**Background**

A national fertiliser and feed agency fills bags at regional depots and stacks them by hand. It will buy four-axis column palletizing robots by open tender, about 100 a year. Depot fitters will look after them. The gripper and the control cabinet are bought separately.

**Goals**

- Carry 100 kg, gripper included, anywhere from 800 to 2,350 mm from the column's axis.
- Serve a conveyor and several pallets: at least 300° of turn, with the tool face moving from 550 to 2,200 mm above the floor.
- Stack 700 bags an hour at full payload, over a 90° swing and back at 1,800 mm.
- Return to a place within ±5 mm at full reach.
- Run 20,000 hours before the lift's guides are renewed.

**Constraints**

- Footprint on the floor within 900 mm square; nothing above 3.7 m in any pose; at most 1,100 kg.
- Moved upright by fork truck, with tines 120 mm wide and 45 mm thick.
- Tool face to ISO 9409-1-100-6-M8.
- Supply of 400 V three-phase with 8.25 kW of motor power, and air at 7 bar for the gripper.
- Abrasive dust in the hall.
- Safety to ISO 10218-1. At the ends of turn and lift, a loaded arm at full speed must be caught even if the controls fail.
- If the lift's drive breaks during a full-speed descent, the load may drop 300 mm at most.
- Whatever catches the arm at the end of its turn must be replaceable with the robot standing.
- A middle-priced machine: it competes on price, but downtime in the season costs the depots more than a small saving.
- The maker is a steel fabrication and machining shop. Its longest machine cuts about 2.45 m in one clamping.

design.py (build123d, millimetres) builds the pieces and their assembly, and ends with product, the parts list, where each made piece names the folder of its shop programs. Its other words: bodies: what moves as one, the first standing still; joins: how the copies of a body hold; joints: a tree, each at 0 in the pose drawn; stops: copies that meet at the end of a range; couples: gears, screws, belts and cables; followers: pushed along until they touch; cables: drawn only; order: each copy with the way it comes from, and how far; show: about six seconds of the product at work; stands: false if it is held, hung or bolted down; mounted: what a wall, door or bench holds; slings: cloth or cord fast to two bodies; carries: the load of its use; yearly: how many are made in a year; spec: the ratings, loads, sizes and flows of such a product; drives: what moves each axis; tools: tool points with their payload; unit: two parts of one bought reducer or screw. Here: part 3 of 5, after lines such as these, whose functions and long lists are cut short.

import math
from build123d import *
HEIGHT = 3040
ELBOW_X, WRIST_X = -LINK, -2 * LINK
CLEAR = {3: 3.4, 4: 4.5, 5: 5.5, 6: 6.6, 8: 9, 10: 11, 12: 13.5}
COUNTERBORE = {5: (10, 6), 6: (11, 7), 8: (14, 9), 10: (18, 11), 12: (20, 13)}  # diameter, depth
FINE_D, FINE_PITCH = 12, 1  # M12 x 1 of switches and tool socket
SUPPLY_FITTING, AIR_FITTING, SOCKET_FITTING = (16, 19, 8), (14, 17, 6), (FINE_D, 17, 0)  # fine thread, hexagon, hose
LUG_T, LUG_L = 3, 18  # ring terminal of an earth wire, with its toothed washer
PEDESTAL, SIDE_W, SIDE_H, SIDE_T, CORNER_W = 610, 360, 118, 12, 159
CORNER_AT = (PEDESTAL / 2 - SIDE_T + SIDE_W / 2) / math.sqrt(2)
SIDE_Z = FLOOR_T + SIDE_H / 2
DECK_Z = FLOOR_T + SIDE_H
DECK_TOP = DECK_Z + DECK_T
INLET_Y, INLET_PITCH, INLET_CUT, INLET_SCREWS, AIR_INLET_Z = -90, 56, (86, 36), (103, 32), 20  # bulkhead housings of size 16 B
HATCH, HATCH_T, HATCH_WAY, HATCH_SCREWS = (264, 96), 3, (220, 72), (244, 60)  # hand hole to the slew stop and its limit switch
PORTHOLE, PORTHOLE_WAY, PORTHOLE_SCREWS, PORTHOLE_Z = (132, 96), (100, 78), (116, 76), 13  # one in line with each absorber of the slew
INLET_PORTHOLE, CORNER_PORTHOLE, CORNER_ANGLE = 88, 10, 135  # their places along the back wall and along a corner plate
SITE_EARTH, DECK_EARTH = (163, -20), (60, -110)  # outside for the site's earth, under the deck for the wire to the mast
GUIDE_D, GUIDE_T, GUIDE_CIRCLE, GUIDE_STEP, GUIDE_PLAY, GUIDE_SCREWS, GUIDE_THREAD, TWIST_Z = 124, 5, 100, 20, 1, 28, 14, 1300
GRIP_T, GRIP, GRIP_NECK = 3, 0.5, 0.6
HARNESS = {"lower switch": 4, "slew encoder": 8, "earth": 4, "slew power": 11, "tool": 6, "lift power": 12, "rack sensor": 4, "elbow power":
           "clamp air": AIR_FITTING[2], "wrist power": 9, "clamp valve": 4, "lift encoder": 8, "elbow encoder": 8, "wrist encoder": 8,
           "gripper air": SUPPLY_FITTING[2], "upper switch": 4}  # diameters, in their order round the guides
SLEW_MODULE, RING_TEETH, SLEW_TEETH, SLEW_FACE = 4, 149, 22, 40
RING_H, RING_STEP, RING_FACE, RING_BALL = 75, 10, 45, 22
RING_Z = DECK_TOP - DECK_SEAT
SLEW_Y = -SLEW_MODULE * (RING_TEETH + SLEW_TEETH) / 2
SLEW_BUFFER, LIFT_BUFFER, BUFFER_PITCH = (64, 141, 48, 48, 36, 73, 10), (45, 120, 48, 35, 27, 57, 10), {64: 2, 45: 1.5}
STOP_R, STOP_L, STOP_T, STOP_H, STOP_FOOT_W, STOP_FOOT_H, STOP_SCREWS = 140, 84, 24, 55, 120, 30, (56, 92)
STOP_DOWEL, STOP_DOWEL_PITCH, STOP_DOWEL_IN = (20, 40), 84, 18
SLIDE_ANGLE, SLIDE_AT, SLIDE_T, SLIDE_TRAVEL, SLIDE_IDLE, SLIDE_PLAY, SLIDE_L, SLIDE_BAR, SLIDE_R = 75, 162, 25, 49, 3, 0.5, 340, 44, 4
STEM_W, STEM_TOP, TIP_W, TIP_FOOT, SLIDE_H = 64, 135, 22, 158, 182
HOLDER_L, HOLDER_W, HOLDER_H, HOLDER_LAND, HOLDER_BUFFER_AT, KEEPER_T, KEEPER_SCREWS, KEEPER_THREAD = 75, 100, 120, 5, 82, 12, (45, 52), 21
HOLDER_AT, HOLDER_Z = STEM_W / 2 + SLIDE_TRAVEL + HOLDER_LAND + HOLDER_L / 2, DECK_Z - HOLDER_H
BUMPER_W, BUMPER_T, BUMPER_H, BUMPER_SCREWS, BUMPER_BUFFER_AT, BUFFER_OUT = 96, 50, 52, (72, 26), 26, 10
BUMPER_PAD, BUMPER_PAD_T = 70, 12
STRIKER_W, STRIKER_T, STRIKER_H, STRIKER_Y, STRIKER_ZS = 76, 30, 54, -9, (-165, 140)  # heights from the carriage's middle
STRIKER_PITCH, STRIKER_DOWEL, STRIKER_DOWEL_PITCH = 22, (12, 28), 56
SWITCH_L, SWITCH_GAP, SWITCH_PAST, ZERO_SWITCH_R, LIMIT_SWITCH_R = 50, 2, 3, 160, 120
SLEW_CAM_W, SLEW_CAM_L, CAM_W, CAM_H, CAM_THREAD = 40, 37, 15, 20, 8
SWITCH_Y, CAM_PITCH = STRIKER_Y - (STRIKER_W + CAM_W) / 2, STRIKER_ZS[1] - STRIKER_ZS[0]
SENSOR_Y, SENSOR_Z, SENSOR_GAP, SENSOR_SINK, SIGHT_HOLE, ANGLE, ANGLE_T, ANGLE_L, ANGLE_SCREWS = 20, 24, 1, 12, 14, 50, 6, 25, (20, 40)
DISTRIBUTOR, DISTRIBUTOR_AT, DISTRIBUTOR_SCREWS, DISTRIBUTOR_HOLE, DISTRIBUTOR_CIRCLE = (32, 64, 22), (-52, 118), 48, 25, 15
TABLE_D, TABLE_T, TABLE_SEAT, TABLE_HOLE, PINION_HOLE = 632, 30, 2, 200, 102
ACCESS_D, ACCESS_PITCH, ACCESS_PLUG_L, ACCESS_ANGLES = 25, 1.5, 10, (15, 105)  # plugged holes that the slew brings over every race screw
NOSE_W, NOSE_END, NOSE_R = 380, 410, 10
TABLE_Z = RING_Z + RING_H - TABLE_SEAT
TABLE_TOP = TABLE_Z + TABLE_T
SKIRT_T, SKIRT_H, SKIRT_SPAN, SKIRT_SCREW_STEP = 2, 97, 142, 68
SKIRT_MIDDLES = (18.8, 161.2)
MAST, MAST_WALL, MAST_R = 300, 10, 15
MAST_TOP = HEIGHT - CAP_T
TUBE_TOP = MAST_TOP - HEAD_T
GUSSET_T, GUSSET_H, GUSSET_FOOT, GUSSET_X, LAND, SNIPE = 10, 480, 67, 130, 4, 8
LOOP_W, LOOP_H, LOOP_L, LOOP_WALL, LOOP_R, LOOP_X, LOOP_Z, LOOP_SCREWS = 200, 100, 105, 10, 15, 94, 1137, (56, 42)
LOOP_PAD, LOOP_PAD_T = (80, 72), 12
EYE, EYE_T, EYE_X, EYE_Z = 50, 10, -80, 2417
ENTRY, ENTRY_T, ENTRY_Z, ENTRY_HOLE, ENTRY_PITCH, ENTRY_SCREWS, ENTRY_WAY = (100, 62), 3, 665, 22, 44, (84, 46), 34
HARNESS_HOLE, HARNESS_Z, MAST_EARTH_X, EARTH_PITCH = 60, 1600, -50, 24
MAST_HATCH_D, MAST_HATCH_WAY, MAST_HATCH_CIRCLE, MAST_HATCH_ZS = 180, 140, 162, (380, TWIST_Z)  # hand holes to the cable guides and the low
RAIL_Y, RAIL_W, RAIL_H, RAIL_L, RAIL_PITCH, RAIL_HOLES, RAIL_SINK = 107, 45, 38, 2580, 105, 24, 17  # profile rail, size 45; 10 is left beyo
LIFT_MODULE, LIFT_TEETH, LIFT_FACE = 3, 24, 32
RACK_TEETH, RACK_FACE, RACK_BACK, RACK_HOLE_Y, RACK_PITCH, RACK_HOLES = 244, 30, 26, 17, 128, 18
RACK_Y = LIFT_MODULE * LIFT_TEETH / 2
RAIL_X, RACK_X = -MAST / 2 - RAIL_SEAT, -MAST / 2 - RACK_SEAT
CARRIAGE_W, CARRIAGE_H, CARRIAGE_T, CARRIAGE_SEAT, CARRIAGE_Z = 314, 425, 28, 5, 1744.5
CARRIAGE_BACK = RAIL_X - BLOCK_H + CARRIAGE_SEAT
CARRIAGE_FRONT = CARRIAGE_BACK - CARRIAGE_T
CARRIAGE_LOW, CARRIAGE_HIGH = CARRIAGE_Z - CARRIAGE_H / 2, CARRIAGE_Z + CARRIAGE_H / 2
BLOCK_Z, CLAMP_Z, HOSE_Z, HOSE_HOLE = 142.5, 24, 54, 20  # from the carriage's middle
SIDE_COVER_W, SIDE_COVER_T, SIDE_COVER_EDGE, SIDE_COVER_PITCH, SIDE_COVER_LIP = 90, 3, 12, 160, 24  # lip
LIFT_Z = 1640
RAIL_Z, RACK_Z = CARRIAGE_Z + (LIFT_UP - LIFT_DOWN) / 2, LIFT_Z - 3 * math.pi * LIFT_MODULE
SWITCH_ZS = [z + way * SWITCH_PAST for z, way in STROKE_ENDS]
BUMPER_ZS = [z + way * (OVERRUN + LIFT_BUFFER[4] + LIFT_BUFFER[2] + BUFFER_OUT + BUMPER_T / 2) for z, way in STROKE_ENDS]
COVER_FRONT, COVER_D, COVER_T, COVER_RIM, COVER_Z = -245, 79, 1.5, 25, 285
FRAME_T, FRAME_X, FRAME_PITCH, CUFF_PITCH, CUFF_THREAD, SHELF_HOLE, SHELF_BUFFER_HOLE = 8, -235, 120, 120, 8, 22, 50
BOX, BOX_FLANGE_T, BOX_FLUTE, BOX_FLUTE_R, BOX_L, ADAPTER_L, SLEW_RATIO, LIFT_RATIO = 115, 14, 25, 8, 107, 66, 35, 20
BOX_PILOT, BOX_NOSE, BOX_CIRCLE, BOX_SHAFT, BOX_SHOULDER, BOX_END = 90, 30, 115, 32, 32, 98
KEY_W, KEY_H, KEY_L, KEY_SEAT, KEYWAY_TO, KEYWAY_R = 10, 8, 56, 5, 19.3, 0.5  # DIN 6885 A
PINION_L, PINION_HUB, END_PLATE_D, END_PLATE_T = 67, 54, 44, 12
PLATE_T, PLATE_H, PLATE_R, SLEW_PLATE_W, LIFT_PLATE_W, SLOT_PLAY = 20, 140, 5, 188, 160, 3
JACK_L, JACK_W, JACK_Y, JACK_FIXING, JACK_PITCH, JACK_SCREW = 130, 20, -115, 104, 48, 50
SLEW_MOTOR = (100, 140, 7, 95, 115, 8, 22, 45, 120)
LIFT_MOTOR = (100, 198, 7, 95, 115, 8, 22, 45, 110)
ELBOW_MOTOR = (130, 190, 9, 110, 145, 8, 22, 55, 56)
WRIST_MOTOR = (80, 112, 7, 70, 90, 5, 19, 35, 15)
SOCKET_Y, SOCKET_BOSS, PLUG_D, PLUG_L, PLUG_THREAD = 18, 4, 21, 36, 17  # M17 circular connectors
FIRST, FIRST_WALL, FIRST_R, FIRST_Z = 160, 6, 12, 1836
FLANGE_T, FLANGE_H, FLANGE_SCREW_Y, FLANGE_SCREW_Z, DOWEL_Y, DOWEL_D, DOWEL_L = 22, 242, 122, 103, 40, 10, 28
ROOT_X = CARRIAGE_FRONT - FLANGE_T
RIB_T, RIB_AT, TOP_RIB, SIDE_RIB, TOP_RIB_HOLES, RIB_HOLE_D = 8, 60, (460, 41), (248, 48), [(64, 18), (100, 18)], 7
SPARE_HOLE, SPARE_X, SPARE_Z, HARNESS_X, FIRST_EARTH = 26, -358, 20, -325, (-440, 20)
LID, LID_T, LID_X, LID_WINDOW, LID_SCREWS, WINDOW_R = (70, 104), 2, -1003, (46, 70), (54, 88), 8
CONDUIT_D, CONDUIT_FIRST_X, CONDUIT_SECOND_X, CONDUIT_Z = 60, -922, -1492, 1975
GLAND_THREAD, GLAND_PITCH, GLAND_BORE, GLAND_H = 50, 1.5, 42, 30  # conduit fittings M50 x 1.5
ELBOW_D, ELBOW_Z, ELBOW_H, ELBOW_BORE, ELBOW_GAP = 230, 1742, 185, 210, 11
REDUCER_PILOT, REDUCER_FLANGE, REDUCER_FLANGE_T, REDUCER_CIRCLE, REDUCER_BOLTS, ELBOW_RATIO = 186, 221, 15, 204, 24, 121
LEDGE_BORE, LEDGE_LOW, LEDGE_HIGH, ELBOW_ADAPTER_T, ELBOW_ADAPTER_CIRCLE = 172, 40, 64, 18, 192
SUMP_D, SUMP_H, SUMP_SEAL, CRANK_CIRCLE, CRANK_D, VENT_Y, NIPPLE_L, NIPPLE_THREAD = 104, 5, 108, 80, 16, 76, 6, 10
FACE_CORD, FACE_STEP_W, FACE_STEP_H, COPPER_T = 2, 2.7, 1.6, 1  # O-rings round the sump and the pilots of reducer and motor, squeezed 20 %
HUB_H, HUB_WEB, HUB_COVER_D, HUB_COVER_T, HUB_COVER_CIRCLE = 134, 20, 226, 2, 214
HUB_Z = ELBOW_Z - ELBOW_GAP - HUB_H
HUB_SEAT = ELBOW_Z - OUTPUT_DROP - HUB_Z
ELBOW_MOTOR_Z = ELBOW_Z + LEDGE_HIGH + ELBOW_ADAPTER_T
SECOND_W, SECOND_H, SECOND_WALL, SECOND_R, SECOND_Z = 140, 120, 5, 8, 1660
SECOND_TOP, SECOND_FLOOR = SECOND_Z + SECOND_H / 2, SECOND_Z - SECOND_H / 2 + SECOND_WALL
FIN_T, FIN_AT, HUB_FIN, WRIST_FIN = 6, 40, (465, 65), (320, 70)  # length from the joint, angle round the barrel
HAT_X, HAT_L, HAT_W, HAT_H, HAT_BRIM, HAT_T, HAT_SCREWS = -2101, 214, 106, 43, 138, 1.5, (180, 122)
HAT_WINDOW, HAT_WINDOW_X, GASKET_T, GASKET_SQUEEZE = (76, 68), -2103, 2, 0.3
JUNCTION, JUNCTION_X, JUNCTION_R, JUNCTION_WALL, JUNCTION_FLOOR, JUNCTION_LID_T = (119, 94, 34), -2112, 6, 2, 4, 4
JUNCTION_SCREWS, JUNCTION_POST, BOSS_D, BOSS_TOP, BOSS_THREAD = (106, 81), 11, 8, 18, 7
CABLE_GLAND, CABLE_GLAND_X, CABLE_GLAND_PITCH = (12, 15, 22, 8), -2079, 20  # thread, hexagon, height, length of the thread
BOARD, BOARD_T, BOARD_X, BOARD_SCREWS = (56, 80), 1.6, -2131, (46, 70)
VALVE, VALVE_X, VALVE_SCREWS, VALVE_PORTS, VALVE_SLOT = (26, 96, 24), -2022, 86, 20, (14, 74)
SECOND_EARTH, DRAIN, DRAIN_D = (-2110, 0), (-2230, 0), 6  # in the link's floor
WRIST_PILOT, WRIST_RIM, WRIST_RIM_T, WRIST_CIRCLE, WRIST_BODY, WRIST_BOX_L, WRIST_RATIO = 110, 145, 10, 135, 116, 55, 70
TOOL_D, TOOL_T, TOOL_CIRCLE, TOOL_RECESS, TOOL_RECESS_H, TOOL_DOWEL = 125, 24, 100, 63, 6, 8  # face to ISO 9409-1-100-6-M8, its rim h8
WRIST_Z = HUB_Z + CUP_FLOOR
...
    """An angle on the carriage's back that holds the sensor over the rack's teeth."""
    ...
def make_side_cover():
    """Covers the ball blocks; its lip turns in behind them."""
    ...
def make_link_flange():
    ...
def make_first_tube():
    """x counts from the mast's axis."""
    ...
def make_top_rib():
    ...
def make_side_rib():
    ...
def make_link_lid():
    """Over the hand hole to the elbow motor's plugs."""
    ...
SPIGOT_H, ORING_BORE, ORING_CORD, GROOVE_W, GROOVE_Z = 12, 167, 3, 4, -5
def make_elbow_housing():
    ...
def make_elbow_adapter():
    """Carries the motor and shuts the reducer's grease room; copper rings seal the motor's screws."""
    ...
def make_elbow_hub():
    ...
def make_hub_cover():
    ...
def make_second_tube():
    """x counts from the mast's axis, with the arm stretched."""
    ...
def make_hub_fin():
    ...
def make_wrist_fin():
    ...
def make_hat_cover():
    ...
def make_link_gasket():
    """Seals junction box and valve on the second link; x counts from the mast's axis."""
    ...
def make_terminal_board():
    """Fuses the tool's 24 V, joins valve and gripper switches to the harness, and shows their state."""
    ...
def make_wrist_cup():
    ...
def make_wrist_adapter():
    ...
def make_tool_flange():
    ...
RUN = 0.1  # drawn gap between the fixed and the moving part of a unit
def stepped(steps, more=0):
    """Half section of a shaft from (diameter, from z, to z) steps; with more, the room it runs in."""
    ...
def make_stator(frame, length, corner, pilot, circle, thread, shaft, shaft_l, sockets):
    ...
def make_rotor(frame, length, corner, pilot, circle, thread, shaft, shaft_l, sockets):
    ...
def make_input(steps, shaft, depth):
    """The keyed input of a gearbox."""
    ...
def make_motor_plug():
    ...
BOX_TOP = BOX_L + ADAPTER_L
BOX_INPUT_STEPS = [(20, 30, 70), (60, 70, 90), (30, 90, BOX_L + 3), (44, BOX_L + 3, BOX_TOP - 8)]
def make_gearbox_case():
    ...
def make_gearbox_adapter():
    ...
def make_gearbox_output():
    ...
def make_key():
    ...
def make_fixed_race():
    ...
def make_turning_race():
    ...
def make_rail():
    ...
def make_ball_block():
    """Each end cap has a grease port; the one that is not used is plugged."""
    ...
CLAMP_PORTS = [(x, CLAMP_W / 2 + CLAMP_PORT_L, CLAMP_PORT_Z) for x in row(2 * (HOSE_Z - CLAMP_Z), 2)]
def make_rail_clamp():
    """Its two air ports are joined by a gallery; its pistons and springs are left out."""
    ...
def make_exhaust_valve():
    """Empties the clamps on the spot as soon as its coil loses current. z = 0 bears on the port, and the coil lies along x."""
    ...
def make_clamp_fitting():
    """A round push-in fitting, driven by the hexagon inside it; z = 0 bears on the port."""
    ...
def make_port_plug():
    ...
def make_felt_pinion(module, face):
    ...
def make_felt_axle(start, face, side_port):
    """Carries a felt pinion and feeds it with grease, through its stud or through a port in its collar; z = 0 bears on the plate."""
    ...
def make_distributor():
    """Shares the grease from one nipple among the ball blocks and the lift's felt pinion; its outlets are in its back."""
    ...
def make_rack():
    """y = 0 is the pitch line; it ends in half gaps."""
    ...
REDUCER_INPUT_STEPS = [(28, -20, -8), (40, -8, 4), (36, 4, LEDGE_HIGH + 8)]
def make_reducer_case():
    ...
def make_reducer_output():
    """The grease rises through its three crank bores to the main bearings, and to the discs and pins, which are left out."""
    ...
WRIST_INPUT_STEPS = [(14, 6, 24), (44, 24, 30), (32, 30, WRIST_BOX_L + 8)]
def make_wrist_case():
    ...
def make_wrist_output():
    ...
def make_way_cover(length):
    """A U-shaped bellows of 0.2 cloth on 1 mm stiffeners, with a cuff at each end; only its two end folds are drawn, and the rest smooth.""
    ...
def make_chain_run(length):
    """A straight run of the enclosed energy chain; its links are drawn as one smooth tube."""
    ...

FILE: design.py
def make_chain_bend():
    """The links that lie in the chain's bend, which travels half as far as the carriage; the origin is its centre."""
    inside = (CHAIN_T - 2 * CHAIN_BACK, CHAIN_W - 10)
    with BuildPart() as bend:
        with BuildSketch():
            with Locations((CHAIN_R, 0)):
                Rectangle(CHAIN_T, CHAIN_W)
                Rectangle(*inside, mode=Mode.SUBTRACT)
        revolve(axis=Axis((0, 0, 0), NEAR), revolution_arc=180)
        with BuildSketch():
            with GridLocations(2 * CHAIN_R, 1, 2, 1):
                Rectangle(CHAIN_T - 2 * CHAIN_WALL, CHAIN_W - 2 * CHAIN_WALL)
                Rectangle(*inside, mode=Mode.SUBTRACT)
        extrude(amount=-CHAIN_SPIGOT)
    return bend.part


def make_chain_end():
    """Mounting bracket of the chain; z = 0 is its top, and its back looks toward -x. Its cable comb is left out."""
    with BuildPart() as end:
        Box(CHAIN_T, CHAIN_W, CHAIN_END_H, align=HIGH)
        Box(CHAIN_T - 2 * CHAIN_WALL, CHAIN_W - 2 * CHAIN_WALL, CHAIN_SPIGOT, align=LOW)
        Box(CHAIN_T - 2 * CHAIN_BACK, CHAIN_W - 10, 4 * CHAIN_END_H, mode=Mode.SUBTRACT)
        Box(CHAIN_T, CHAIN_W - 10, CHAIN_END_H, align=(Align.MIN, Align.CENTER, Align.MAX), mode=Mode.SUBTRACT)
        with Locations(*[facing((-CHAIN_T / 2, y, z), FRONT) for y, z in CHAIN_HOLES]):
            bore(6, CHAIN_BACK)
    return end.part


TROUGH_HOLES = [(y, top - TROUGH_Z + z) for top in TROUGH_BRACKETS for y, z in CHAIN_HOLES]


def make_chain_trough():
    """Keeps the standing chain upright while the mast swings; x = 0 is its back."""
    inside = CHAIN_W + 2 * TROUGH_PLAY
    with BuildPart() as trough:
        with BuildSketch():
            Rectangle(TROUGH_SIDE + CHAIN_BACK, inside + 2 * TROUGH_WALL, align=(Align.MAX, Align.CENTER))
            with Locations((-CHAIN_BACK, 0)):
                Rectangle(TROUGH_SIDE, inside, align=(Align.MAX, Align.CENTER), mode=Mode.SUBTRACT)
        extrude(amount=TROUGH_L)
        with Locations(*[facing((0, y, z), BACK) for y, z in TROUGH_HOLES]):
            bore(6, CHAIN_BACK)
    return trough.part


def make_grommet(hole, wall, inside, lip):
    """Sits in a wall whose outside is z = 0."""
    with BuildPart() as grommet:
        revolve(half_section([(inside / 2, 2), (hole / 2 + lip, 2), (hole / 2 + lip, 0), (hole / 2, 0), (hole / 2, -wall), (hole / 2 + 0.7, -wall),
                              (hole / 2 - 1, -wall - 3), (inside / 2, -wall - 3)]), Axis.Z)
    return grommet.part


def make_junction_box():
    """Its corner screws pass outside the sealed room; the board's bosses have blind brass inserts."""
    length, width, height = JUNCTION
    with BuildPart() as box:
        with BuildSketch():
            RectangleRounded(length, width, JUNCTION_R)
        extrude(amount=height - JUNCTION_LID_T)
        with BuildSketch(Plane.XY.offset(JUNCTION_FLOOR)):
            RectangleRounded(length - 2 * JUNCTION_WALL, width - 2 * JUNCTION_WALL, JUNCTION_R - JUNCTION_WALL)
            with Locations(*corners(*JUNCTION_SCREWS)):
                Circle(JUNCTION_POST / 2, mode=Mode.SUBTRACT)
        extrude(amount=height, mode=Mode.SUBTRACT)
        with Locations(*on_top(JUNCTION_BOSSES, BOSS_TOP)):
            Cylinder(BOSS_D / 2, BOSS_TOP - JUNCTION_FLOOR, align=HIGH)
            bore(3, BOSS_THREAD)
        for d, points in ((CLEAR[4], corners(*JUNCTION_SCREWS)), (CABLE_GLAND[0], JUNCTION_ENTRIES)):
            with Locations(*on_top(points, height)):
                bore(d, height)
    return box.part


def make_junction_lid():
    """Its foamed-in seal is left out."""
    with BuildPart() as lid:
        with BuildSketch():
            RectangleRounded(*JUNCTION[:2], JUNCTION_R)
            with Locations(*corners(*JUNCTION_SCREWS)):
                Circle(CLEAR[4] / 2, mode=Mode.SUBTRACT)
        extrude(amount=JUNCTION_LID_T)
    return lid.part


def make_cable_gland():
    """z = 0 bears on the wall."""
    d, hexagon, height, thread_l = CABLE_GLAND
    with BuildPart() as gland:
        with BuildSketch():
            RegularPolygon(hexagon / 2, 6, major_radius=False)
        extrude(amount=3.5)
        revolve(half_section([(0, -thread_l), (d / 2, -thread_l), (d / 2, 5.5), (8.4, 5.5), (8.4, 16), (d / 2, height), (0, height)]), Axis.Z)
        with Locations((0, 0, height)):
            bore(6.5, height + thread_l)
    return gland.part


def make_grease_nipple():
    with BuildPart() as nipple:
        with BuildSketch():
            RegularPolygon(3.5, 6, major_radius=False)
        extrude(amount=3)
        revolve(half_section([(0, -NIPPLE_L), (3, -NIPPLE_L), (3, 3), (2.2, 5), (3.2, 7), (2.2, 9.5), (0, 9.5)]), Axis.Z)
    return nipple.part


ROD_D, ROD_GUIDE, PISTON_D, PISTON_L = 12, 20, 20, 10


def make_buffer(d, length, stroke, head_d, head_l, nut_d, nut_h):
    """The threaded body of a shock absorber; z = 0 is its front. Its oil ways and return spring are left out."""
    with BuildPart() as buffer:
        Cylinder(d / 2, length, align=HIGH)
        chamfer(buffer.edges().filter_by(GeomType.CIRCLE), 1)
        revolve(stepped([(ROD_D, -ROD_GUIDE, 0), (PISTON_D, -ROD_GUIDE - PISTON_L - stroke, -ROD_GUIDE)], RUN), Axis.Z, mode=Mode.SUBTRACT)
    return buffer.part


def make_buffer_rod(d, length, stroke, head_d, head_l, nut_d, nut_h):
    with BuildPart() as rod:
        revolve(stepped([(PISTON_D, -ROD_GUIDE - PISTON_L, -ROD_GUIDE), (ROD_D, -ROD_GUIDE, stroke), (head_d, stroke, stroke + head_l)]), Axis.Z)
        chamfer(rod.edges().group_by(Axis.Z)[-1], 1.5)
    return rod.part


def make_buffer_nut(d, length, stroke, head_d, head_l, nut_d, nut_h):
    with BuildPart() as nut:
        with BuildSketch():
            Circle(nut_d / 2)
            Circle(d / 2, mode=Mode.SUBTRACT)
            with PolarLocations(nut_d / 2, 4, 45):  # slots for a hook spanner
                Rectangle(4, 5, mode=Mode.SUBTRACT)
        extrude(amount=nut_h)
    return nut.part


def make_access_plug():
    with BuildPart() as plug:
        revolve(half_section([(0, -ACCESS_PLUG_L), (ACCESS_D / 2, -ACCESS_PLUG_L, 1), (ACCESS_D / 2, 0), (15, 0), (15, 4, 1), (0, 4)]), Axis.Z)
        with Locations((0, 0, 4)):
            Box(20, 2.5, 2.5, align=HIGH, mode=Mode.SUBTRACT)
    return plug.part


def make_conduit_fitting():
    """Holds the conduit's end and lets it swivel; z = 0 bears on the wall."""
    with BuildPart() as fitting:
        revolve(half_section([(GLAND_BORE / 2, -10, 1), (GLAND_THREAD / 2, -10, 1), (GLAND_THREAD / 2, 0), (CONDUIT_D / 2, 0), (CONDUIT_D / 2, GLAND_H), (GLAND_BORE / 2, GLAND_H)]), Axis.Z)
    return fitting.part


def make_earth_lug():
    """The wire leaves along x."""
    with BuildPart() as lug:
        Cylinder(5, LUG_T, align=LOW)
        Box(LUG_L / 2, 4, LUG_T, align=(Align.MIN, Align.CENTER, Align.MIN))
        with Locations(facing((LUG_L, 0, LUG_T), BACK)):
            Cylinder(2.7, LUG_L - 7, align=HIGH)
        with Locations((0, 0, LUG_T)):
            bore(5.3, LUG_T)
    return lug.part


def make_copper_ring():
    with BuildPart() as ring:
        with BuildSketch():
            Circle(13.5 / 2)
            Circle(8.2 / 2, mode=Mode.SUBTRACT)
        extrude(amount=COPPER_T)
    return ring.part


def make_switch():
    """M12 inductive switch or tooth sensor; z = 0 is its face."""
    with BuildPart() as switch:
        Cylinder(FINE_D / 2, SWITCH_L, align=HIGH)
    return switch.part


FITTING_L = 16


def make_fitting(d, hexagon, passage):
    """A push-in air fitting, or without a passage an M12 socket; z = 0 bears on the wall."""
    with BuildPart() as fitting:
        with BuildSketch():
            RegularPolygon(hexagon / 2, 6, major_radius=False)
        extrude(amount=6)
        Cylinder(d / 2 + 1, 14, align=LOW)
        Cylinder(d / 2, FITTING_L, align=HIGH)
        with Locations((0, 0, 14)):
            bore(passage or 9, 14 + FITTING_L if passage else 8)
    return fitting.part


INSERT_L = 20

def make_inlet():
    with BuildPart() as inlet:
        with BuildSketch():
            RectangleRounded(113, 43, 4)
        extrude(amount=4)
        with BuildSketch():
            RectangleRounded(93, 43, 4)
        extrude(amount=29)
        Box(78, 34, INSERT_L, align=HIGH)
        with Locations((0, 0, 29)):
            Box(82, 35, 15, align=HIGH, mode=Mode.SUBTRACT)
        with Locations(*on_top(corners(*INLET_SCREWS), 4)):
            bore(CLEAR[4], 4)
    return inlet.part


VALVE_PORT_L = 8


def make_valve():
    """Its three air ports and its coil's plug are in its underside."""
    with BuildPart() as valve:
        Box(*VALVE, align=LOW)
        with Locations(*[(0, y) for y in row(VALVE_PORTS, 4)]):
            Cylinder(6, VALVE_PORT_L, align=HIGH)
        with Locations(*[(0, y, VALVE[2]) for y in row(VALVE_SCREWS, 2)]):
            bore(CLEAR[3], VALVE[2])
    return valve.part


def make_oring(inside, cord):
    with BuildPart() as ring:
        Torus((inside + cord) / 2, cord / 2)
    return ring.part


def make_dowel(d, length):
    with BuildPart() as pin:
        Cylinder(d / 2, length, align=LOW)
        chamfer(pin.edges().filter_by(GeomType.CIRCLE), d / 10)
    return pin.part


def make_thin_nut(d):
    with BuildPart() as nut:
        with BuildSketch():
            RegularPolygon(CAP_HEAD[d] / 2, 6, major_radius=False)
            Circle(d / 2, mode=Mode.SUBTRACT)
        extrude(amount=d / 2)
    return nut.part


CAP_HEAD = {3: 5.5, 4: 7, 5: 8.5, 6: 10, 8: 13, 10: 16, 12: 18}


def make_screw(name):
    """A screw by its name in the standard, such as ISO4762 M8x30."""
    kind, size = name.split(" M")
    d, length = map(int, size.split("x"))
    head = {"ISO4762": [(CAP_HEAD[d] / 2, 0), (CAP_HEAD[d] / 2, d, d / 10), (0, d)],
            "ISO7380": [(0.95 * d, 0), (0.95 * d, 0.08 * d), (0.8 * d, 0.28 * d), (0.39 * d, 0.55 * d), (0, 0.55 * d)],
            "ISO10642": [(1.12 * d, 0), (0, 0)]}.get(kind, [(0, 0)])
    top = head[-1][1]
    with BuildPart() as screw:
        revolve(half_section([(0, -length), (d / 2, -length, min(0.6, 0.12 * d)), (d / 2, -0.62 * d if kind == "ISO10642" else 0)] + head), Axis.Z)
        if kind == "ISO4017":
            with BuildSketch():
                RegularPolygon(CAP_HEAD[d] / 2, 6, major_radius=False)
            extrude(amount=0.66 * d)
        else:
            with BuildSketch(Plane.XY.offset(top)):
                RegularPolygon((0.4 if kind == "ISO4762" else 0.28) * d, 6, major_radius=False)
            extrude(amount=-(0.55 if kind == "ISO4762" else 0.35) * d, mode=Mode.SUBTRACT)
    return screw.part


# ---------------------------------------------------------------- places
def place(point, x_way, z_way):
    return Plane(origin=point, x_dir=x_way, z_dir=z_way).location


def upright(x, y, z):
    """On the mast's front: x up, z toward the arm."""
    return place((x, y, z), UP, FRONT)


def wall(angle, distance):
    """A plate of the pedestal, looking outward."""
    return place((*polar(distance, angle), SIDE_Z), (*polar(1, angle + 90), 0), (*polar(1, angle), 0))


def over(frame, points, z):
    """Screws with their heads on the +z side of a frame."""
    return [frame * Location((x, y, z)) for x, y in points]


def beneath(frame, points, z):
    return [frame * Location((x, y, z), (180, 0, 0)) for x, y in points]


def sockets(frame, motor):
    return [frame * facing((motor[0] / 2 + SOCKET_BOSS, y, motor[8]), BACK) for y in (-SOCKET_Y, SOCKET_Y)]


def jacks(y):
    return [facing((CARRIAGE_FRONT - PLATE_T / 2, y, LIFT_Z + z), NEAR) for z in row(JACK_PITCH, 2)]


HERE = Location()
INLET_AT, HATCH_AT = wall(0, PEDESTAL / 2 - SIDE_T), wall(90, PEDESTAL / 2)
CORNER_PLACE = wall(CORNER_ANGLE, CORNER_AT)
PORTHOLES_AT = [at * Pos(x, PORTHOLE_Z, SIDE_T) for at, x in ((INLET_AT, INLET_PORTHOLE), (CORNER_PLACE, CORNER_PORTHOLE))]
MAST_HATCHES_AT = [place((MAST / 2, 0, z), FAR, BACK) for z in MAST_HATCH_ZS]
SLEW_AT = place((0, SLEW_Y, TABLE_TOP + PLATE_T), FAR, UP)
LIFT_AT = place((CARRIAGE_FRONT - PLATE_T, 0, LIFT_Z), FAR, FRONT)
DRIVES_AT = (SLEW_AT, LIFT_AT)
SLEW_MOTOR_AT, LIFT_MOTOR_AT = (at * Pos(0, 0, BOX_TOP) for at in DRIVES_AT)
ELBOW_AT, HUB_AT, WRIST_AT, TOOL_AT = Pos(ELBOW_X, 0, ELBOW_Z), Pos(ELBOW_X, 0, HUB_Z), Pos(WRIST_X, 0, WRIST_Z), Pos(WRIST_X, 0, TOOL_Z)
ELBOW_MOTOR_AT, WRIST_MOTOR_AT = Pos(ELBOW_X, 0, ELBOW_MOTOR_Z), Pos(WRIST_X, 0, WRIST_MOTOR_Z)
PLUGS_AT = sockets(SLEW_MOTOR_AT, SLEW_MOTOR) + sockets(LIFT_MOTOR_AT, LIFT_MOTOR) + sockets(ELBOW_MOTOR_AT, ELBOW_MOTOR) + sockets(WRIST_MOTOR_AT, WRIST_MOTOR)
CARRIAGE_AT, FLANGE_PLACE = upright(CARRIAGE_BACK, 0, CARRIAGE_Z), upright(CARRIAGE_FRONT, 0, FIRST_Z)
RAILS_AT = [upright(RAIL_X, -RAIL_Y, RAIL_Z), place((RAIL_X, RAIL_Y, RAIL_Z), DOWN, FRONT)]
RACK_AT, PADS_AT = upright(RACK_X, RACK_Y, RACK_Z), upright(-MAST / 2, 0, RAIL_Z)
BLOCKS_AT = [place((RAIL_X, y, CARRIAGE_Z + z), DOWN if y > 0 else UP, FRONT) for z, y in BLOCK_PLACES]
CLAMPS_AT = [Pos(0, 0, CARRIAGE_Z + CLAMP_Z - RAIL_Z) * at for at in RAILS_AT]
# The near clamp's lower and upper port, then the far clamp's upper and lower one
PORTS_AT = [at * place(point, FRONT, FAR) for at in CLAMPS_AT for point in CLAMP_PORTS]
LOOPS_AT = [place((x, side * MAST / 2, LOOP_Z), BACK, (0, side, 0)) for side in (-1, 1) for x in (-LOOP_X, LOOP_X)]
ENTRY_AT = place((0, -MAST / 2, ENTRY_Z), BACK, NEAR)
ASKEW = Rot(0, 0, SLIDE_ANGLE)  # x points from the slew's axis to the slide, and y along the slide
SLIDE_WAYS = [(*polar(side, SLIDE_ANGLE + 90), 0) for side in (-1, 1)]
STOP_AT = ASKEW * place((-STOP_R, 0, TABLE_Z), FRONT, DOWN)
HOLDERS_AT = [ASKEW * place((SLIDE_AT, side * HOLDER_AT, HOLDER_Z), (0, side, 0), UP) for side in (-1, 1)]
SLEW_BUFFERS_AT = [at * facing((STEM_W / 2 + SLIDE_IDLE + SLEW_BUFFER[4] + SLEW_BUFFER[2] - HOLDER_AT, 0, HOLDER_BUFFER_AT), FRONT) for at in HOLDERS_AT]
BUMPERS_AT = [place((-MAST / 2 - BUMPER_PAD_T, 0, z), way, FRONT) for z, way in zip(BUMPER_ZS, (NEAR, FAR))]
LIFT_BUFFERS_AT = [at * facing((0, BUMPER_T / 2 + BUFFER_OUT, BUMPER_BUFFER_AT), FAR) for at in BUMPERS_AT]
STRIKERS_AT = [place((CARRIAGE_BACK, STRIKER_Y, CARRIAGE_Z + z), FAR, BACK) for z in STRIKER_ZS]
CAM_AT = place((CARRIAGE_BACK + STRIKER_H - CAM_H / 2, STRIKER_Y - STRIKER_W / 2, CARRIAGE_Z + sum(STRIKER_ZS) / 2), UP, NEAR)
SWITCH_X, DECK_SWITCH_Z = CARRIAGE_BACK + STRIKER_H + SWITCH_GAP, TABLE_Z - STOP_H - SWITCH_GAP
SWITCHES_AT = over(HERE, DECK_SWITCHES, DECK_SWITCH_Z) + [facing((SWITCH_X, SWITCH_Y, z), FRONT) for z in SWITCH_ZS]
SENSOR_BRACKET_AT = place((CARRIAGE_BACK, SENSOR_Y, CARRIAGE_Z + SENSOR_Z), UP, BACK)
SENSOR_NUT_AT = SENSOR_BRACKET_AT * facing((0, 0, SENSOR_H), NEAR)
SLEW_FELT_AT = place((*SLEW_FELT_HOLE, TABLE_Z), (*polar(-1, SLEW_FELT_ANGLE), 0), DOWN)
LIFT_FELT_AT = place((CARRIAGE_BACK, 0, CARRIAGE_Z + LIFT_FELT_HOLE[0]), FAR, BACK)
TEETH_END = PLATE_T - BOX_SHOULDER - PINION_L  # of a drive's pinion, from the top of the table or the front of the carriage
SLEW_FELT_START, LIFT_FELT_START = -TEETH_END - TABLE_T - SLEW_FACE, -TEETH_END - CARRIAGE_T - LIFT_FACE
DISTRIBUTOR_PLACE = CARRIAGE_AT * Pos(*DISTRIBUTOR_AT, CARRIAGE_T)
NIPPLES_AT = (over(ELBOW_MOTOR_AT, [VENT_HOLE], 0) + beneath(HUB_AT, [(0, 0)], HUB_SEAT - HUB_WEB) + over(HERE, GREASE_HOLES + [SLEW_FELT_HOLE], TABLE_TOP)
              + over(DISTRIBUTOR_PLACE, [(0, 0)], DISTRIBUTOR[2]))
GLANDS_AT = [Pos(CONDUIT_FIRST_X, 0, FIRST_Z + FIRST / 2), Pos(CONDUIT_SECOND_X, 0, SECOND_TOP)]
EARTHS_AT = [INLET_AT * Location((*SITE_EARTH, SIDE_T), (0, 0, 90)), place((*DECK_EARTH, DECK_Z), FRONT, DOWN),
             *[place(point, BACK, FAR) for point in MAST_EARTHS], *[place((x, y, FIRST_Z + z), BACK, FAR) for x, y, z in FIRST_EARTHS], Pos(*SECOND_EARTH, SECOND_FLOOR)]
GUIDE_ZS, GUIDE_H = (DECK_TOP, TWIST_Z), 2 * GUIDE_T + GRIP_T
MOTOR_SEAT_Z = LEDGE_HIGH - SPIGOT_H + COUNTERBORE[8][1]
FRAMES_AT = [place((0, 0, z), BACK, way) for z, way in ((CARRIAGE_LOW, DOWN), (CARRIAGE_HIGH, UP), (MAST_TOP, DOWN))]
CUFFS_AT = [Pos(0, 0, COVER_Z)] + FRAMES_AT
CHAIN_ENDS_AT = [Pos(CHAIN_X, CHAIN_Y, CHAIN_MOVING_Z), place((CHAIN_FIXED_X, CHAIN_Y, CHAIN_FIXED_Z), FRONT, UP)]
BRACKETS_AT = [place((x, CHAIN_Y, z), FAR, BACK) for x, z in [(CHAIN_FIXED_X + CHAIN_T / 2, CHAIN_FIXED_Z)] + [(TROUGH_X, z) for z in TROUGH_BRACKETS]]
CHAIN_ARM_AT = place((CHAIN_X - CHAIN_T / 2 - ARM_T, CHAIN_Y, CHAIN_MOVING_Z), FAR, BACK)
JUNCTION_Z = SECOND_TOP + GASKET_T - GASKET_SQUEEZE
JUNCTION_AT, BOARD_Z = Pos(JUNCTION_X, 0, JUNCTION_Z), JUNCTION_Z + BOSS_TOP

# Each set of screws: its standard and its places. Cap screws are class 10.9, those of the elbow's reducer 12.9.
# All but the earth screws and the lock-nutted jack screws go in with medium threadlocker, which is not drawn
SCREWS = {
    "Inlet screw": ("ISO4762 M4x12", over(INLET_AT, INLET_HOLES, SIDE_T + 4)),
    "Guide screw": ("ISO4762 M5x25", [p for z in GUIDE_ZS for p in over(HERE, GUIDE_FIXINGS, z + GUIDE_H)]),
    "Guide arm screw": ("ISO7380 M8x25", [facing(point, FRONT) for point in GUIDE_ARM_HOLES]),
    "Hatch screw": ("ISO7380 M5x10", over(HATCH_AT, HATCH_HOLES, HATCH_T) + [p for at in MAST_HATCHES_AT for p in over(at, MAST_HATCH_HOLES, HATCH_T)]
                    + [p for at in PORTHOLES_AT for p in over(at, corners(*PORTHOLE_SCREWS), HATCH_T)]),
    "Earth screw": ("ISO7380 M5x8", [at * Pos(0, 0, LUG_T) for at in EARTHS_AT]),
    "Stop screw": ("ISO4762 M12x30", over(STOP_AT, STOP_HOLES, STOP_FOOT_H - COUNTERBORE[12][1])),
    "Keeper screw": ("ISO10642 M10x30", [p for at in HOLDERS_AT for p in beneath(at, KEEPER_HOLES, -KEEPER_T)]),
    "Bumper screw": ("ISO4762 M12x50", [p for at in BUMPERS_AT for p in over(at, BUMPER_HOLES, BUMPER_H - COUNTERBORE[12][1])]),
    "Striker screw": ("ISO4762 M12x60", [p for at in STRIKERS_AT for p in over(at, STRIKER_SCREWS, STRIKER_H - COUNTERBORE[12][1])]),
    "Cam screw": ("ISO10642 M5x20", over(CAM_AT, CAM_HOLES, CAM_W)),
    "Sensor screw": ("ISO4762 M6x25", over(CARRIAGE_AT, SENSOR_HOLES, CARRIAGE_T - SENSOR_SINK)),
    "Distributor screw": ("ISO4762 M5x30", over(CARRIAGE_AT, DISTRIBUTOR_HOLES, CARRIAGE_T + DISTRIBUTOR[2])),
    "Race screw": ("ISO4762 M12x70", over(HERE, OUTER_HOLES, RING_Z + RING_H - RING_STEP - COUNTERBORE[12][1])),
    "Table screw": ("ISO4762 M12x40", over(HERE, INNER_HOLES, TABLE_TOP - COUNTERBORE[12][1])),
    "Skirt screw": ("ISO7380 M5x10", [facing((*p, TABLE_TOP - TABLE_T / 2), (*way, 0)) * Pos(0, 0, SKIRT_T) for p, way in SKIRT_HOLES]),
    "Rail screw": ("ISO4762 M12x35", [p for at in RAILS_AT for p in over(at, RAIL_SCREWS, RAIL_H - RAIL_SINK)]),
    "Rack screw": ("ISO4762 M8x35", over(RACK_AT, RACK_SCREWS, RACK_FACE - COUNTERBORE[8][1])),
    "Loop screw": ("ISO4017 M10x20", [p for at in LOOPS_AT for p in over(at, corners(*LOOP_SCREWS), LOOP_PAD_T + LOOP_WALL)]),
    "Entry screw": ("ISO7380 M4x10", over(ENTRY_AT, corners(*ENTRY_SCREWS), ENTRY_T)),
    "Cap screw": ("ISO10642 M5x16", over(HERE, CAP_HOLES, HEIGHT)),
    "Frame screw": ("ISO10642 M4x12", [p for at in FRAMES_AT for p in over(at, FRAME_HOLES, FRAME_T)]),
    "Cuff screw": ("ISO7380 M4x8", [at * facing(point, FRONT) * Pos(0, 0, COVER_T) for at in CUFFS_AT for point in CUFF_HOLES]),
    "Chain screw": ("ISO7380 M6x16", beneath(CHAIN_ARM_AT, CHAIN_HOLES, 0) + [p for at in BRACKETS_AT for p in over(at, CHAIN_HOLES, ARM_T)]),
    "Motor screw": ("ISO4762 M8x25", [p for at in DRIVES_AT for p in beneath(at, BOX_HOLES, BOX_TOP - 14)]),
    "Gearbox screw": ("ISO4762 M10x20", [p for at in DRIVES_AT for p in beneath(at, BOX_HOLES, COUNTERBORE[10][1] - PLATE_T)]),
    "Pinion screw": ("ISO10642 M12x35", [p for at in DRIVES_AT for p in beneath(at, [(0, 0)], -BOX_SHOULDER - PINION_L - END_PLATE_T)]),
    "Slew plate screw": ("ISO4762 M10x30", over(HERE, SLEW_PLATE_HOLES, TABLE_TOP + PLATE_T - COUNTERBORE[10][1])),
    "Block screw": ("ISO4762 M10x25", over(CARRIAGE_AT, BLOCK_HOLES, CARRIAGE_T - COUNTERBORE[10][1])),
    "Lift plate screw": ("ISO4762 M8x25", over(CARRIAGE_AT, CARRIAGE_DRIVE_HOLES, CARRIAGE_T + PLATE_T - COUNTERBORE[8][1])),
    "Jack screw": (f"ISO4026 M8x{JACK_SCREW}", jacks(-LIFT_PLATE_W / 2 - JACK_SCREW)),
    "Side screw": ("ISO7380 M5x10", [CARRIAGE_AT * facing(*hole) * Pos(0, 0, SIDE_COVER_T) for hole in CARRIAGE_SIDE_HOLES]),
    "Flange screw": ("ISO4762 M12x30", over(FLANGE_PLACE, FLANGE_HOLES, FLANGE_T - COUNTERBORE[12][1])),
    "Lid screw": ("ISO7380 M4x8", over(HERE, LID_HOLES, FIRST_Z + FIRST / 2 + LID_T)),
    "Reducer screw": ("ISO4762 M10x35", beneath(ELBOW_AT, REDUCER_HOLES, -REDUCER_FLANGE_T)),
    "Elbow motor screw": ("ISO4762 M8x35", beneath(ELBOW_AT, ELBOW_MOTOR_HOLES, MOTOR_SEAT_Z - COPPER_T)),
    "Elbow adapter screw": ("ISO4762 M6x30", over(ELBOW_MOTOR_AT, ELBOW_ADAPTER_HOLES, 0)),
    "Hub screw": ("ISO4762 M10x35", beneath(HUB_AT, OUTPUT_HOLES, HUB_SEAT - HUB_WEB)),
    "Hub cover screw": ("ISO7380 M4x8", beneath(HUB_AT, HUB_COVER_HOLES, -HUB_COVER_T)),
    "Wrist gearbox screw": ("ISO4762 M5x25", over(WRIST_AT, WRIST_HOLES, WRIST_RIM_T)),
    "Wrist motor screw": ("ISO4762 M5x16", beneath(WRIST_AT, WRIST_MOTOR_HOLES, WRIST_BOX_L + COUNTERBORE[5][1])),
    "Wrist adapter screw": ("ISO4762 M5x25", over(WRIST_MOTOR_AT, WRIST_ADAPTER_HOLES, 0)),
    "Tool flange screw": ("ISO4762 M6x20", beneath(TOOL_AT, WRIST_OUTPUT_HOLES, TOOL_RECESS_H + COUNTERBORE[6][1])),
    "Hat screw": ("ISO7380 M4x6", over(HERE, HAT_HOLES, SECOND_TOP + HAT_T)),
    "Board screw": ("ISO4762 M3x6", over(HERE, BOARD_HOLES, BOARD_Z + BOARD_T)),
    "Junction screw": ("ISO7380 M4x40", over(HERE, JUNCTION_HOLES, JUNCTION_Z + JUNCTION[2])),
    "Valve screw": ("ISO4762 M3x30", over(HERE, VALVE_HOLES, JUNCTION_Z + VALVE[2])),
}


def each(shape, places):
    return [at * shape for at in places]


def screws(name):
    return each(make_screw(SCREWS[name][0]), SCREWS[name][1])


def rib_places(width, thickness):
    """Four ribs from the link's flange, on its top and bottom or (turned by 90 degrees) on its sides."""
    return [Location((ROOT_X, 0, FIRST_Z), (turn, 0, 0)) * place((0, y - thickness / 2, FIRST / 2), FRONT, FAR) for turn in (width, width + 180) for y in (-RIB_AT, RIB_AT)]


def fin_places(x, way):
    return [place((x, 0, SECOND_Z + z - side * FIN_T / 2), way, (0, 0, side)) for side in (1, -1) for z in (-FIN_AT, FIN_AT)]


if __name__ == "__main__":
    assembly = Compound(children=[
        make_floor_plate(),  # Floor plate-1
        *each(make_pedestal_side(), [wall(a, PEDESTAL / 2 - SIDE_T) for a in (180, 270)]),  # Pedestal side
        HATCH_AT * Pos(0, 0, -SIDE_T) * make_hatch_side(),  # Hatch side-1
        HATCH_AT * make_pedestal_hatch(),  # Pedestal hatch-1
        INLET_AT * make_inlet_side(),  # Inlet side-1
        *each(make_pedestal_corner(), [wall(a, CORNER_AT) for a in (45, 225, 315)]),  # Pedestal corner
        CORNER_PLACE * make_porthole_corner(),  # Porthole corner-1
        *each(make_porthole_cover(), PORTHOLES_AT),  # Porthole cover
        Pos(0, 0, DECK_Z) * make_pedestal_deck(),  # Pedestal deck-1
        INLET_AT * Pos(*INLETS[0], SIDE_T) * make_inlet(),  # Power inlet-1
        INLET_AT * Pos(*INLETS[1], SIDE_T) * make_inlet(),  # Signal inlet-1
        INLET_AT * Pos(*AIR_INLETS[0], SIDE_T) * make_fitting(*SUPPLY_FITTING),  # Supply fitting-1
        *each(make_fitting(*AIR_FITTING), over(INLET_AT, AIR_INLETS[1:], SIDE_T) + [Pos(0, 0, SECOND_Z) * facing(point, FAR) for point in OUTLETS]),  # Air fitting
        *each(make_cable_clamp(), [Pos(0, 0, z + GUIDE_T) for z in GUIDE_ZS]),  # Cable clamp
        *each(make_cable_guide(), [Pos(0, 0, z + up) for z in GUIDE_ZS for up in (0, GUIDE_T + GRIP_T)]),  # Cable guide
        Pos(0, 0, TWIST_Z) * make_guide_arm(),  # Guide arm-1
        *each(make_earth_lug(), EARTHS_AT),  # Earth lug
        STOP_AT * make_stop_block(),  # Stop block-1
        *each(make_dowel(*STOP_DOWEL), over(STOP_AT, STOP_DOWELS, -STOP_DOWEL_IN)),  # Stop dowel
        ASKEW * place((SLIDE_AT - SLIDE_T / 2, 0, HOLDER_Z + SLIDE_PLAY), FAR, BACK) * make_stop_slide(),  # Stop slide-1
        *each(make_stop_bracket(), HOLDERS_AT),  # Stop bracket
        *each(make_stop_keeper(), [at * Pos(0, 0, -KEEPER_T) for at in HOLDERS_AT]),  # Stop keeper
        *each(make_buffer(*SLEW_BUFFER), SLEW_BUFFERS_AT),  # Slew buffer
        *each(make_buffer_rod(*SLEW_BUFFER), SLEW_BUFFERS_AT),  # Slew buffer rod
        *each(make_buffer_nut(*SLEW_BUFFER), [at * facing((HOLDER_L / 2, 0, HOLDER_BUFFER_AT), BACK) for at in HOLDERS_AT]),  # Slew buffer nut
        *each(make_bumper_pad(), [at * Pos(0, 0, -BUMPER_PAD_T) for at in BUMPERS_AT]),  # Bumper pad
        *each(make_bumper_block(), BUMPERS_AT),  # Bumper block
        *each(make_buffer(*LIFT_BUFFER), LIFT_BUFFERS_AT),  # Lift buffer
        *each(make_buffer_rod(*LIFT_BUFFER), LIFT_BUFFERS_AT),  # Lift buffer rod
        *each(make_buffer_nut(*LIFT_BUFFER), [at * Pos(0, 0, -BUFFER_OUT) for at in LIFT_BUFFERS_AT]),  # Lift buffer nut
        *each(make_striker_block(), STRIKERS_AT),  # Striker block
        *each(make_dowel(*STRIKER_DOWEL), [p for at in STRIKERS_AT for p in over(at, STRIKER_DOWELS, -STRIKER_DOWEL[1] / 2)]),  # Striker dowel
        CAM_AT * make_limit_cam(),  # Limit cam-1
        *each(make_switch(), SWITCHES_AT),  # Proximity switch
        *each(make_thin_nut(FINE_D), over(HERE, DECK_SWITCHES, DECK_TOP) + [facing((-MAST / 2, SWITCH_Y, z), FRONT) for z in SWITCH_ZS] + [SENSOR_NUT_AT]),  # Switch nut
        Location((0, 0, RING_Z), (0, 0, 90)) * make_fixed_race(),  # Fixed race-1
        Pos(0, 0, RING_Z) * make_turning_race(),  # Turning race-1
        Pos(0, 0, TABLE_Z) * make_turntable(),  # Turntable-1
        *each(make_access_plug(), over(HERE, ACCESS_HOLES, TABLE_TOP)),  # Access plug
        SLEW_FELT_AT * make_felt_axle(SLEW_FELT_START, SLEW_FACE, False),  # Slew felt axle-1
        SLEW_FELT_AT * Pos(0, 0, SLEW_FELT_START) * make_felt_pinion(SLEW_MODULE, SLEW_FACE),  # Slew felt pinion-1

        *each(make_round_skirt(), [Location((0, 0, TABLE_TOP), (0, 0, a)) for a in SKIRT_MIDDLES]),  # Round skirt
        Pos(0, -NOSE_END, TABLE_TOP) * make_drive_skirt(),  # Drive skirt-1
        Pos(0, -NOSE_END, TABLE_TOP - SKIRT_H) * make_pinion_guard(),  # Pinion guard-1
        Pos(0, 0, TABLE_TOP) * make_mast(),  # Mast-1
        *each(make_mast_hatch(), MAST_HATCHES_AT),  # Mast hatch
        *each(make_gusset(), [place((x + side * GUSSET_T / 2, side * MAST / 2, TABLE_TOP), UP, (-side, 0, 0)) for side in (-1, 1) for x in (-GUSSET_X, GUSSET_X)]),  # Gusset
        Pos(0, 0, TUBE_TOP) * make_head_plate(),  # Head plate-1
        Pos(0, 0, MAST_TOP) * make_cap(),  # Cap-1
        *each(make_loop_pad(), LOOPS_AT),  # Loop pad
        *each(make_fork_loop(), [at * Pos(0, 0, LOOP_PAD_T) for at in LOOPS_AT]),  # Fork loop
        place((EYE_X, -MAST / 2, EYE_Z), BACK, NEAR) * make_eye_pad(),  # Eye pad-1
        ENTRY_AT * make_entry_plate(),  # Entry plate-1
        ENTRY_AT * Pos(ENTRY_PITCH / 2, 0, ENTRY_T) * make_grommet(ENTRY_HOLE, ENTRY_T, HARNESS["slew power"], 2),  # Power grommet-1
        ENTRY_AT * Pos(-ENTRY_PITCH / 2, 0, ENTRY_T) * make_grommet(ENTRY_HOLE, ENTRY_T, HARNESS["slew encoder"], 2),  # Encoder grommet-1
        facing((CHAIN_FIXED_X, MAST / 2, HARNESS_Z), FAR) * make_grommet(HARNESS_HOLE, MAST_WALL, 54, 4),  # Mast grommet-1
        PADS_AT * make_rail_pad(),  # Rail pad-1
        PADS_AT * make_rack_pad(),  # Rack pad-1
        *each(make_rail(), RAILS_AT),  # Rail
        RACK_AT * make_rack(),  # Rack-1
        Pos(0, 0, COVER_Z) * make_cover_shelf(),  # Cover shelf-1
        Pos(0, 0, COVER_Z) * make_way_cover(CARRIAGE_LOW - COVER_Z),  # Lower way cover-1
        Pos(0, 0, CARRIAGE_HIGH) * make_way_cover(MAST_TOP - CARRIAGE_HIGH),  # Upper way cover-1
        *each(make_cover_frame(), FRAMES_AT),  # Cover frame
        *each(make_chain_bracket(), BRACKETS_AT),  # Chain bracket
        CHAIN_ARM_AT * make_chain_arm(),  # Chain arm-1
        Pos(TROUGH_X, CHAIN_Y, TROUGH_Z) * make_chain_trough(),  # Chain trough-1
        Pos(CHAIN_FIXED_X, CHAIN_Y, CHAIN_FIXED_Z) * make_chain_run(CHAIN_BEND_Z - CHAIN_FIXED_Z),  # Fixed chain run-1
        Pos(CHAIN_X + CHAIN_R, CHAIN_Y, CHAIN_BEND_Z) * make_chain_bend(),  # Chain bend-1
        Pos(CHAIN_X, CHAIN_Y, CHAIN_MOVING_Z) * make_chain_run(CHAIN_BEND_Z - CHAIN_MOVING_Z),  # Moving chain run-1
        *each(make_chain_end(), CHAIN_ENDS_AT),  # Chain end
        Pos(0, SLEW_Y, TABLE_TOP) * make_slew_plate(),  # Slew plate-1
        LIFT_AT * Pos(0, 0, -PLATE_T) * make_lift_plate(),  # Lift plate-1
        SLEW_AT * make_gearbox_case(),  # Slew gearbox case-1
        SLEW_AT * Pos(0, 0, BOX_L) * make_gearbox_adapter(),  # Slew gearbox adapter-1
        SLEW_AT * make_gearbox_output(),  # Slew gearbox output-1
        SLEW_AT * make_input(BOX_INPUT_STEPS, SLEW_MOTOR[6], 40),  # Slew gearbox input-1
        LIFT_AT * make_gearbox_case(),  # Lift gearbox case-1
        LIFT_AT * Pos(0, 0, BOX_L) * make_gearbox_adapter(),  # Lift gearbox adapter-1
        LIFT_AT * make_gearbox_output(),  # Lift gearbox output-1
        LIFT_AT * make_input(BOX_INPUT_STEPS, LIFT_MOTOR[6], 40),  # Lift gearbox input-1
        *each(make_key(), [at * Pos(BOX_SHAFT / 2 - KEY_SEAT, 0, -(BOX_END + BOX_SHOULDER) / 2) for at in DRIVES_AT]),  # Key
        SLEW_AT * Pos(0, 0, -BOX_SHOULDER - PINION_L) * make_slew_pinion(),  # Slew pinion-1
        LIFT_AT * Pos(0, 0, -BOX_SHOULDER - PINION_L) * make_lift_pinion(),  # Lift pinion-1
        *each(make_end_plate(), [at * Pos(0, 0, -BOX_SHOULDER - PINION_L - END_PLATE_T) for at in DRIVES_AT]),  # End plate
        SLEW_MOTOR_AT * make_stator(*SLEW_MOTOR),  # Slew stator-1
        SLEW_MOTOR_AT * make_rotor(*SLEW_MOTOR),  # Slew rotor-1
        LIFT_MOTOR_AT * make_stator(*LIFT_MOTOR),  # Lift stator-1
        LIFT_MOTOR_AT * make_rotor(*LIFT_MOTOR),  # Lift rotor-1
        *each(make_motor_plug(), PLUGS_AT[::2]),  # Power plug
        *each(make_motor_plug(), PLUGS_AT[1::2]),  # Encoder plug
        CARRIAGE_AT * make_carriage_plate(),  # Carriage plate-1
        *each(make_ball_block(), BLOCKS_AT),  # Ball block
        *each(make_rail_clamp(), CLAMPS_AT),  # Rail clamp
        PORTS_AT[1] * make_exhaust_valve(),  # Exhaust valve-1
        *each(make_clamp_fitting(), PORTS_AT[::3]),  # Clamp fitting
        PORTS_AT[2] * make_port_plug(),  # Port plug-1
        SENSOR_BRACKET_AT * make_sensor_bracket(),  # Sensor bracket-1
        SENSOR_NUT_AT * Pos(0, 0, SENSOR_FACE_Y - SENSOR_Y) * make_switch(),  # Rack sensor-1
        LIFT_FELT_AT * make_felt_axle(LIFT_FELT_START, LIFT_FACE, True),  # Lift felt axle-1
        LIFT_FELT_AT * Pos(0, 0, LIFT_FELT_START) * make_felt_pinion(LIFT_MODULE, LIFT_FACE),  # Lift felt pinion-1
        DISTRIBUTOR_PLACE * make_distributor(),  # Grease distributor-1
        upright(CARRIAGE_FRONT, JACK_Y, LIFT_Z) * make_jack_block(),  # Jack block-1
        *each(make_thin_nut(8), jacks(JACK_Y - JACK_W / 2)),  # Jack nut
        *each(make_side_cover(), [place((CARRIAGE_FRONT + SIDE_COVER_EDGE, side * CARRIAGE_W / 2, CARRIAGE_Z), (0, 0, side), (0, side, 0)) for side in (-1, 1)]),  # Side cover
        FLANGE_PLACE * make_link_flange(),  # Link flange-1
        *each(make_dowel(DOWEL_D, DOWEL_L), over(FLANGE_PLACE, FLANGE_DOWELS, -DOWEL_L / 2 - 1)),  # Flange dowel
        Pos(0, 0, FIRST_Z) * make_first_tube(),  # First tube-1
        *each(make_top_rib(), rib_places(0, RIB_T)),  # Top rib
        *each(make_side_rib(), rib_places(90, RIB_T)),  # Side rib
        Pos(LID_X, 0, FIRST_Z + FIRST / 2) * make_link_lid(),  # Link lid-1
        facing((HARNESS_X, FIRST / 2, FIRST_Z), FAR) * make_grommet(HARNESS_HOLE, FIRST_WALL, 54, 4),  # Link grommet-1
        *each(make_conduit_fitting(), GLANDS_AT),  # Conduit fitting
        ELBOW_AT * make_elbow_housing(),  # Elbow housing-1
        ELBOW_AT * make_reducer_case(),  # Reducer case-1
        ELBOW_AT * make_reducer_output(),  # Reducer output-1
        ELBOW_AT * make_input(REDUCER_INPUT_STEPS, ELBOW_MOTOR[6], 48),  # Reducer input-1
        ELBOW_AT * Pos(0, 0, LEDGE_HIGH) * make_elbow_adapter(),  # Elbow adapter-1
        ELBOW_AT * Pos(0, 0, LEDGE_HIGH + GROOVE_Z) * make_oring(ORING_BORE, ORING_CORD),  # Adapter seal-1
        ELBOW_AT * Pos(0, 0, FACE_STEP_H / 2) * make_oring(REDUCER_PILOT, FACE_CORD),  # Reducer seal-1
        ELBOW_MOTOR_AT * Pos(0, 0, -FACE_STEP_H / 2) * make_oring(ELBOW_MOTOR[3], FACE_CORD),  # Motor seal-1
        *each(make_copper_ring(), beneath(ELBOW_AT, ELBOW_MOTOR_HOLES, MOTOR_SEAT_Z)),  # Copper ring
        HUB_AT * Pos(0, 0, HUB_SEAT - FACE_STEP_H / 2) * make_oring(SUMP_SEAL, FACE_CORD),  # Sump seal-1
        *each(make_grease_nipple(), NIPPLES_AT),  # Grease nipple
        ELBOW_MOTOR_AT * make_stator(*ELBOW_MOTOR),  # Elbow stator-1
        ELBOW_MOTOR_AT * make_rotor(*ELBOW_MOTOR),  # Elbow rotor-1
        HUB_AT * make_elbow_hub(),  # Elbow hub-1
        HUB_AT * Pos(0, 0, -HUB_COVER_T) * make_hub_cover(),  # Hub cover-1
        Pos(0, 0, SECOND_Z) * make_second_tube(),  # Second tube-1
        *each(make_hub_fin(), fin_places(ELBOW_X, FRONT)),  # Hub fin
        *each(make_wrist_fin(), fin_places(WRIST_X, BACK)),  # Wrist fin
        Pos(HAT_X, 0, SECOND_TOP) * make_hat_cover(),  # Hat cover-1
        Pos(0, 0, SECOND_TOP) * make_link_gasket(),  # Link gasket-1
        JUNCTION_AT * make_junction_box(),  # Junction box-1
        JUNCTION_AT * Pos(0, 0, JUNCTION[2] - JUNCTION_LID_T) * make_junction_lid(),  # Junction lid-1
        *each(make_cable_gland(), beneath(JUNCTION_AT, JUNCTION_ENTRIES, 0)),  # Cable gland
        Pos(BOARD_X, 0, BOARD_Z) * make_terminal_board(),  # Terminal board-1
        Pos(VALVE_X, 0, JUNCTION_Z) * make_valve(),  # Gripper valve-1
        Pos(0, 0, SECOND_Z) * facing(TOOL_SOCKET, FAR) * make_fitting(*SOCKET_FITTING),  # Tool socket-1
        Pos(WRIST_X, 0, HUB_Z) * make_wrist_cup(),  # Wrist cup-1
        WRIST_AT * make_wrist_case(),  # Wrist case-1
        WRIST_AT * make_wrist_output(),  # Wrist output-1
        WRIST_AT * make_input(WRIST_INPUT_STEPS, WRIST_MOTOR[6], 31),  # Wrist input-1
        WRIST_AT * Pos(0, 0, WRIST_BOX_L) * make_wrist_adapter(),  # Wrist adapter-1
        WRIST_MOTOR_AT * make_stator(*WRIST_MOTOR),  # Wrist stator-1
        WRIST_MOTOR_AT * make_rotor(*WRIST_MOTOR),  # Wrist rotor-1
        TOOL_AT * make_tool_flange(),  # Tool flange-1
        TOOL_AT * Pos(*WRIST_DOWEL, TOOL_T - 6) * make_dowel(6, 14),  # Tool dowel-1
        *screws("Inlet screw"),  # Inlet screw
        *screws("Guide screw"),  # Guide screw
        *screws("Guide arm screw"),  # Guide arm screw
        *screws("Hatch screw"),  # Hatch screw
        *screws("Earth screw"),  # Earth screw
        *screws("Stop screw"),  # Stop screw
        *screws("Keeper screw"),  # Keeper screw
        *screws("Bumper screw"),  # Bumper screw
        *screws("Striker screw"),  # Striker screw
        *screws("Cam screw"),  # Cam screw
        *screws("Sensor screw"),  # Sensor screw
        *screws("Distributor screw"),  # Distributor screw
        *screws("Race screw"),  # Race screw
        *screws("Table screw"),  # Table screw
        *screws("Skirt screw"),  # Skirt screw
        *screws("Rail screw"),  # Rail screw
        *screws("Rack screw"),  # Rack screw
        *screws("Loop screw"),  # Loop screw
        *screws("Entry screw"),  # Entry screw
        *screws("Cap screw"),  # Cap screw
        *screws("Frame screw"),  # Frame screw
        *screws("Cuff screw"),  # Cuff screw
        *screws("Chain screw"),  # Chain screw
        *screws("Motor screw"),  # Motor screw
        *screws("Gearbox screw"),  # Gearbox screw
        *screws("Pinion screw"),  # Pinion screw
        *screws("Slew plate screw"),  # Slew plate screw
        *screws("Block screw"),  # Block screw
        *screws("Lift plate screw"),  # Lift plate screw
        *screws("Jack screw"),  # Jack screw
        *screws("Side screw"),  # Side screw
        *screws("Flange screw"),  # Flange screw
        *screws("Lid screw"),  # Lid screw
        *screws("Reducer screw"),  # Reducer screw
        *screws("Elbow motor screw"),  # Elbow motor screw
        *screws("Elbow adapter screw"),  # Elbow adapter screw
        *screws("Hub screw"),  # Hub screw
        *screws("Hub cover screw"),  # Hub cover screw
        *screws("Wrist gearbox screw"),  # Wrist gearbox screw
        *screws("Wrist motor screw"),  # Wrist motor screw
        *screws("Wrist adapter screw"),  # Wrist adapter screw
        *screws("Tool flange screw"),  # Tool flange screw
        *screws("Hat screw"),  # Hat screw
        *screws("Board screw"),  # Board screw
        *screws("Junction screw"),  # Junction screw
        *screws("Valve screw"),  # Valve screw
    ])


# ---------------------------------------------------------------- product
def numbered(name, *span):
    """Copies by number: numbered("Gusset", 4) is 1 to 4, numbered("Gusset", 3, 4) is 3 and 4; a set of screws needs no count."""
    first, last = (1, *span)[-2:] if span else (1, len(SCREWS[name][1]))
    return [f"{name}-{k}" for k in range(first, last + 1)]


def first_of(names):
    return [f"{name}-1" for name in names.split(", ")]


def put(copies, way, travel):
    return {"put": [copies] if isinstance(copies, str) else copies, "from": [round(v, 4) for v in way], "travel": travel}
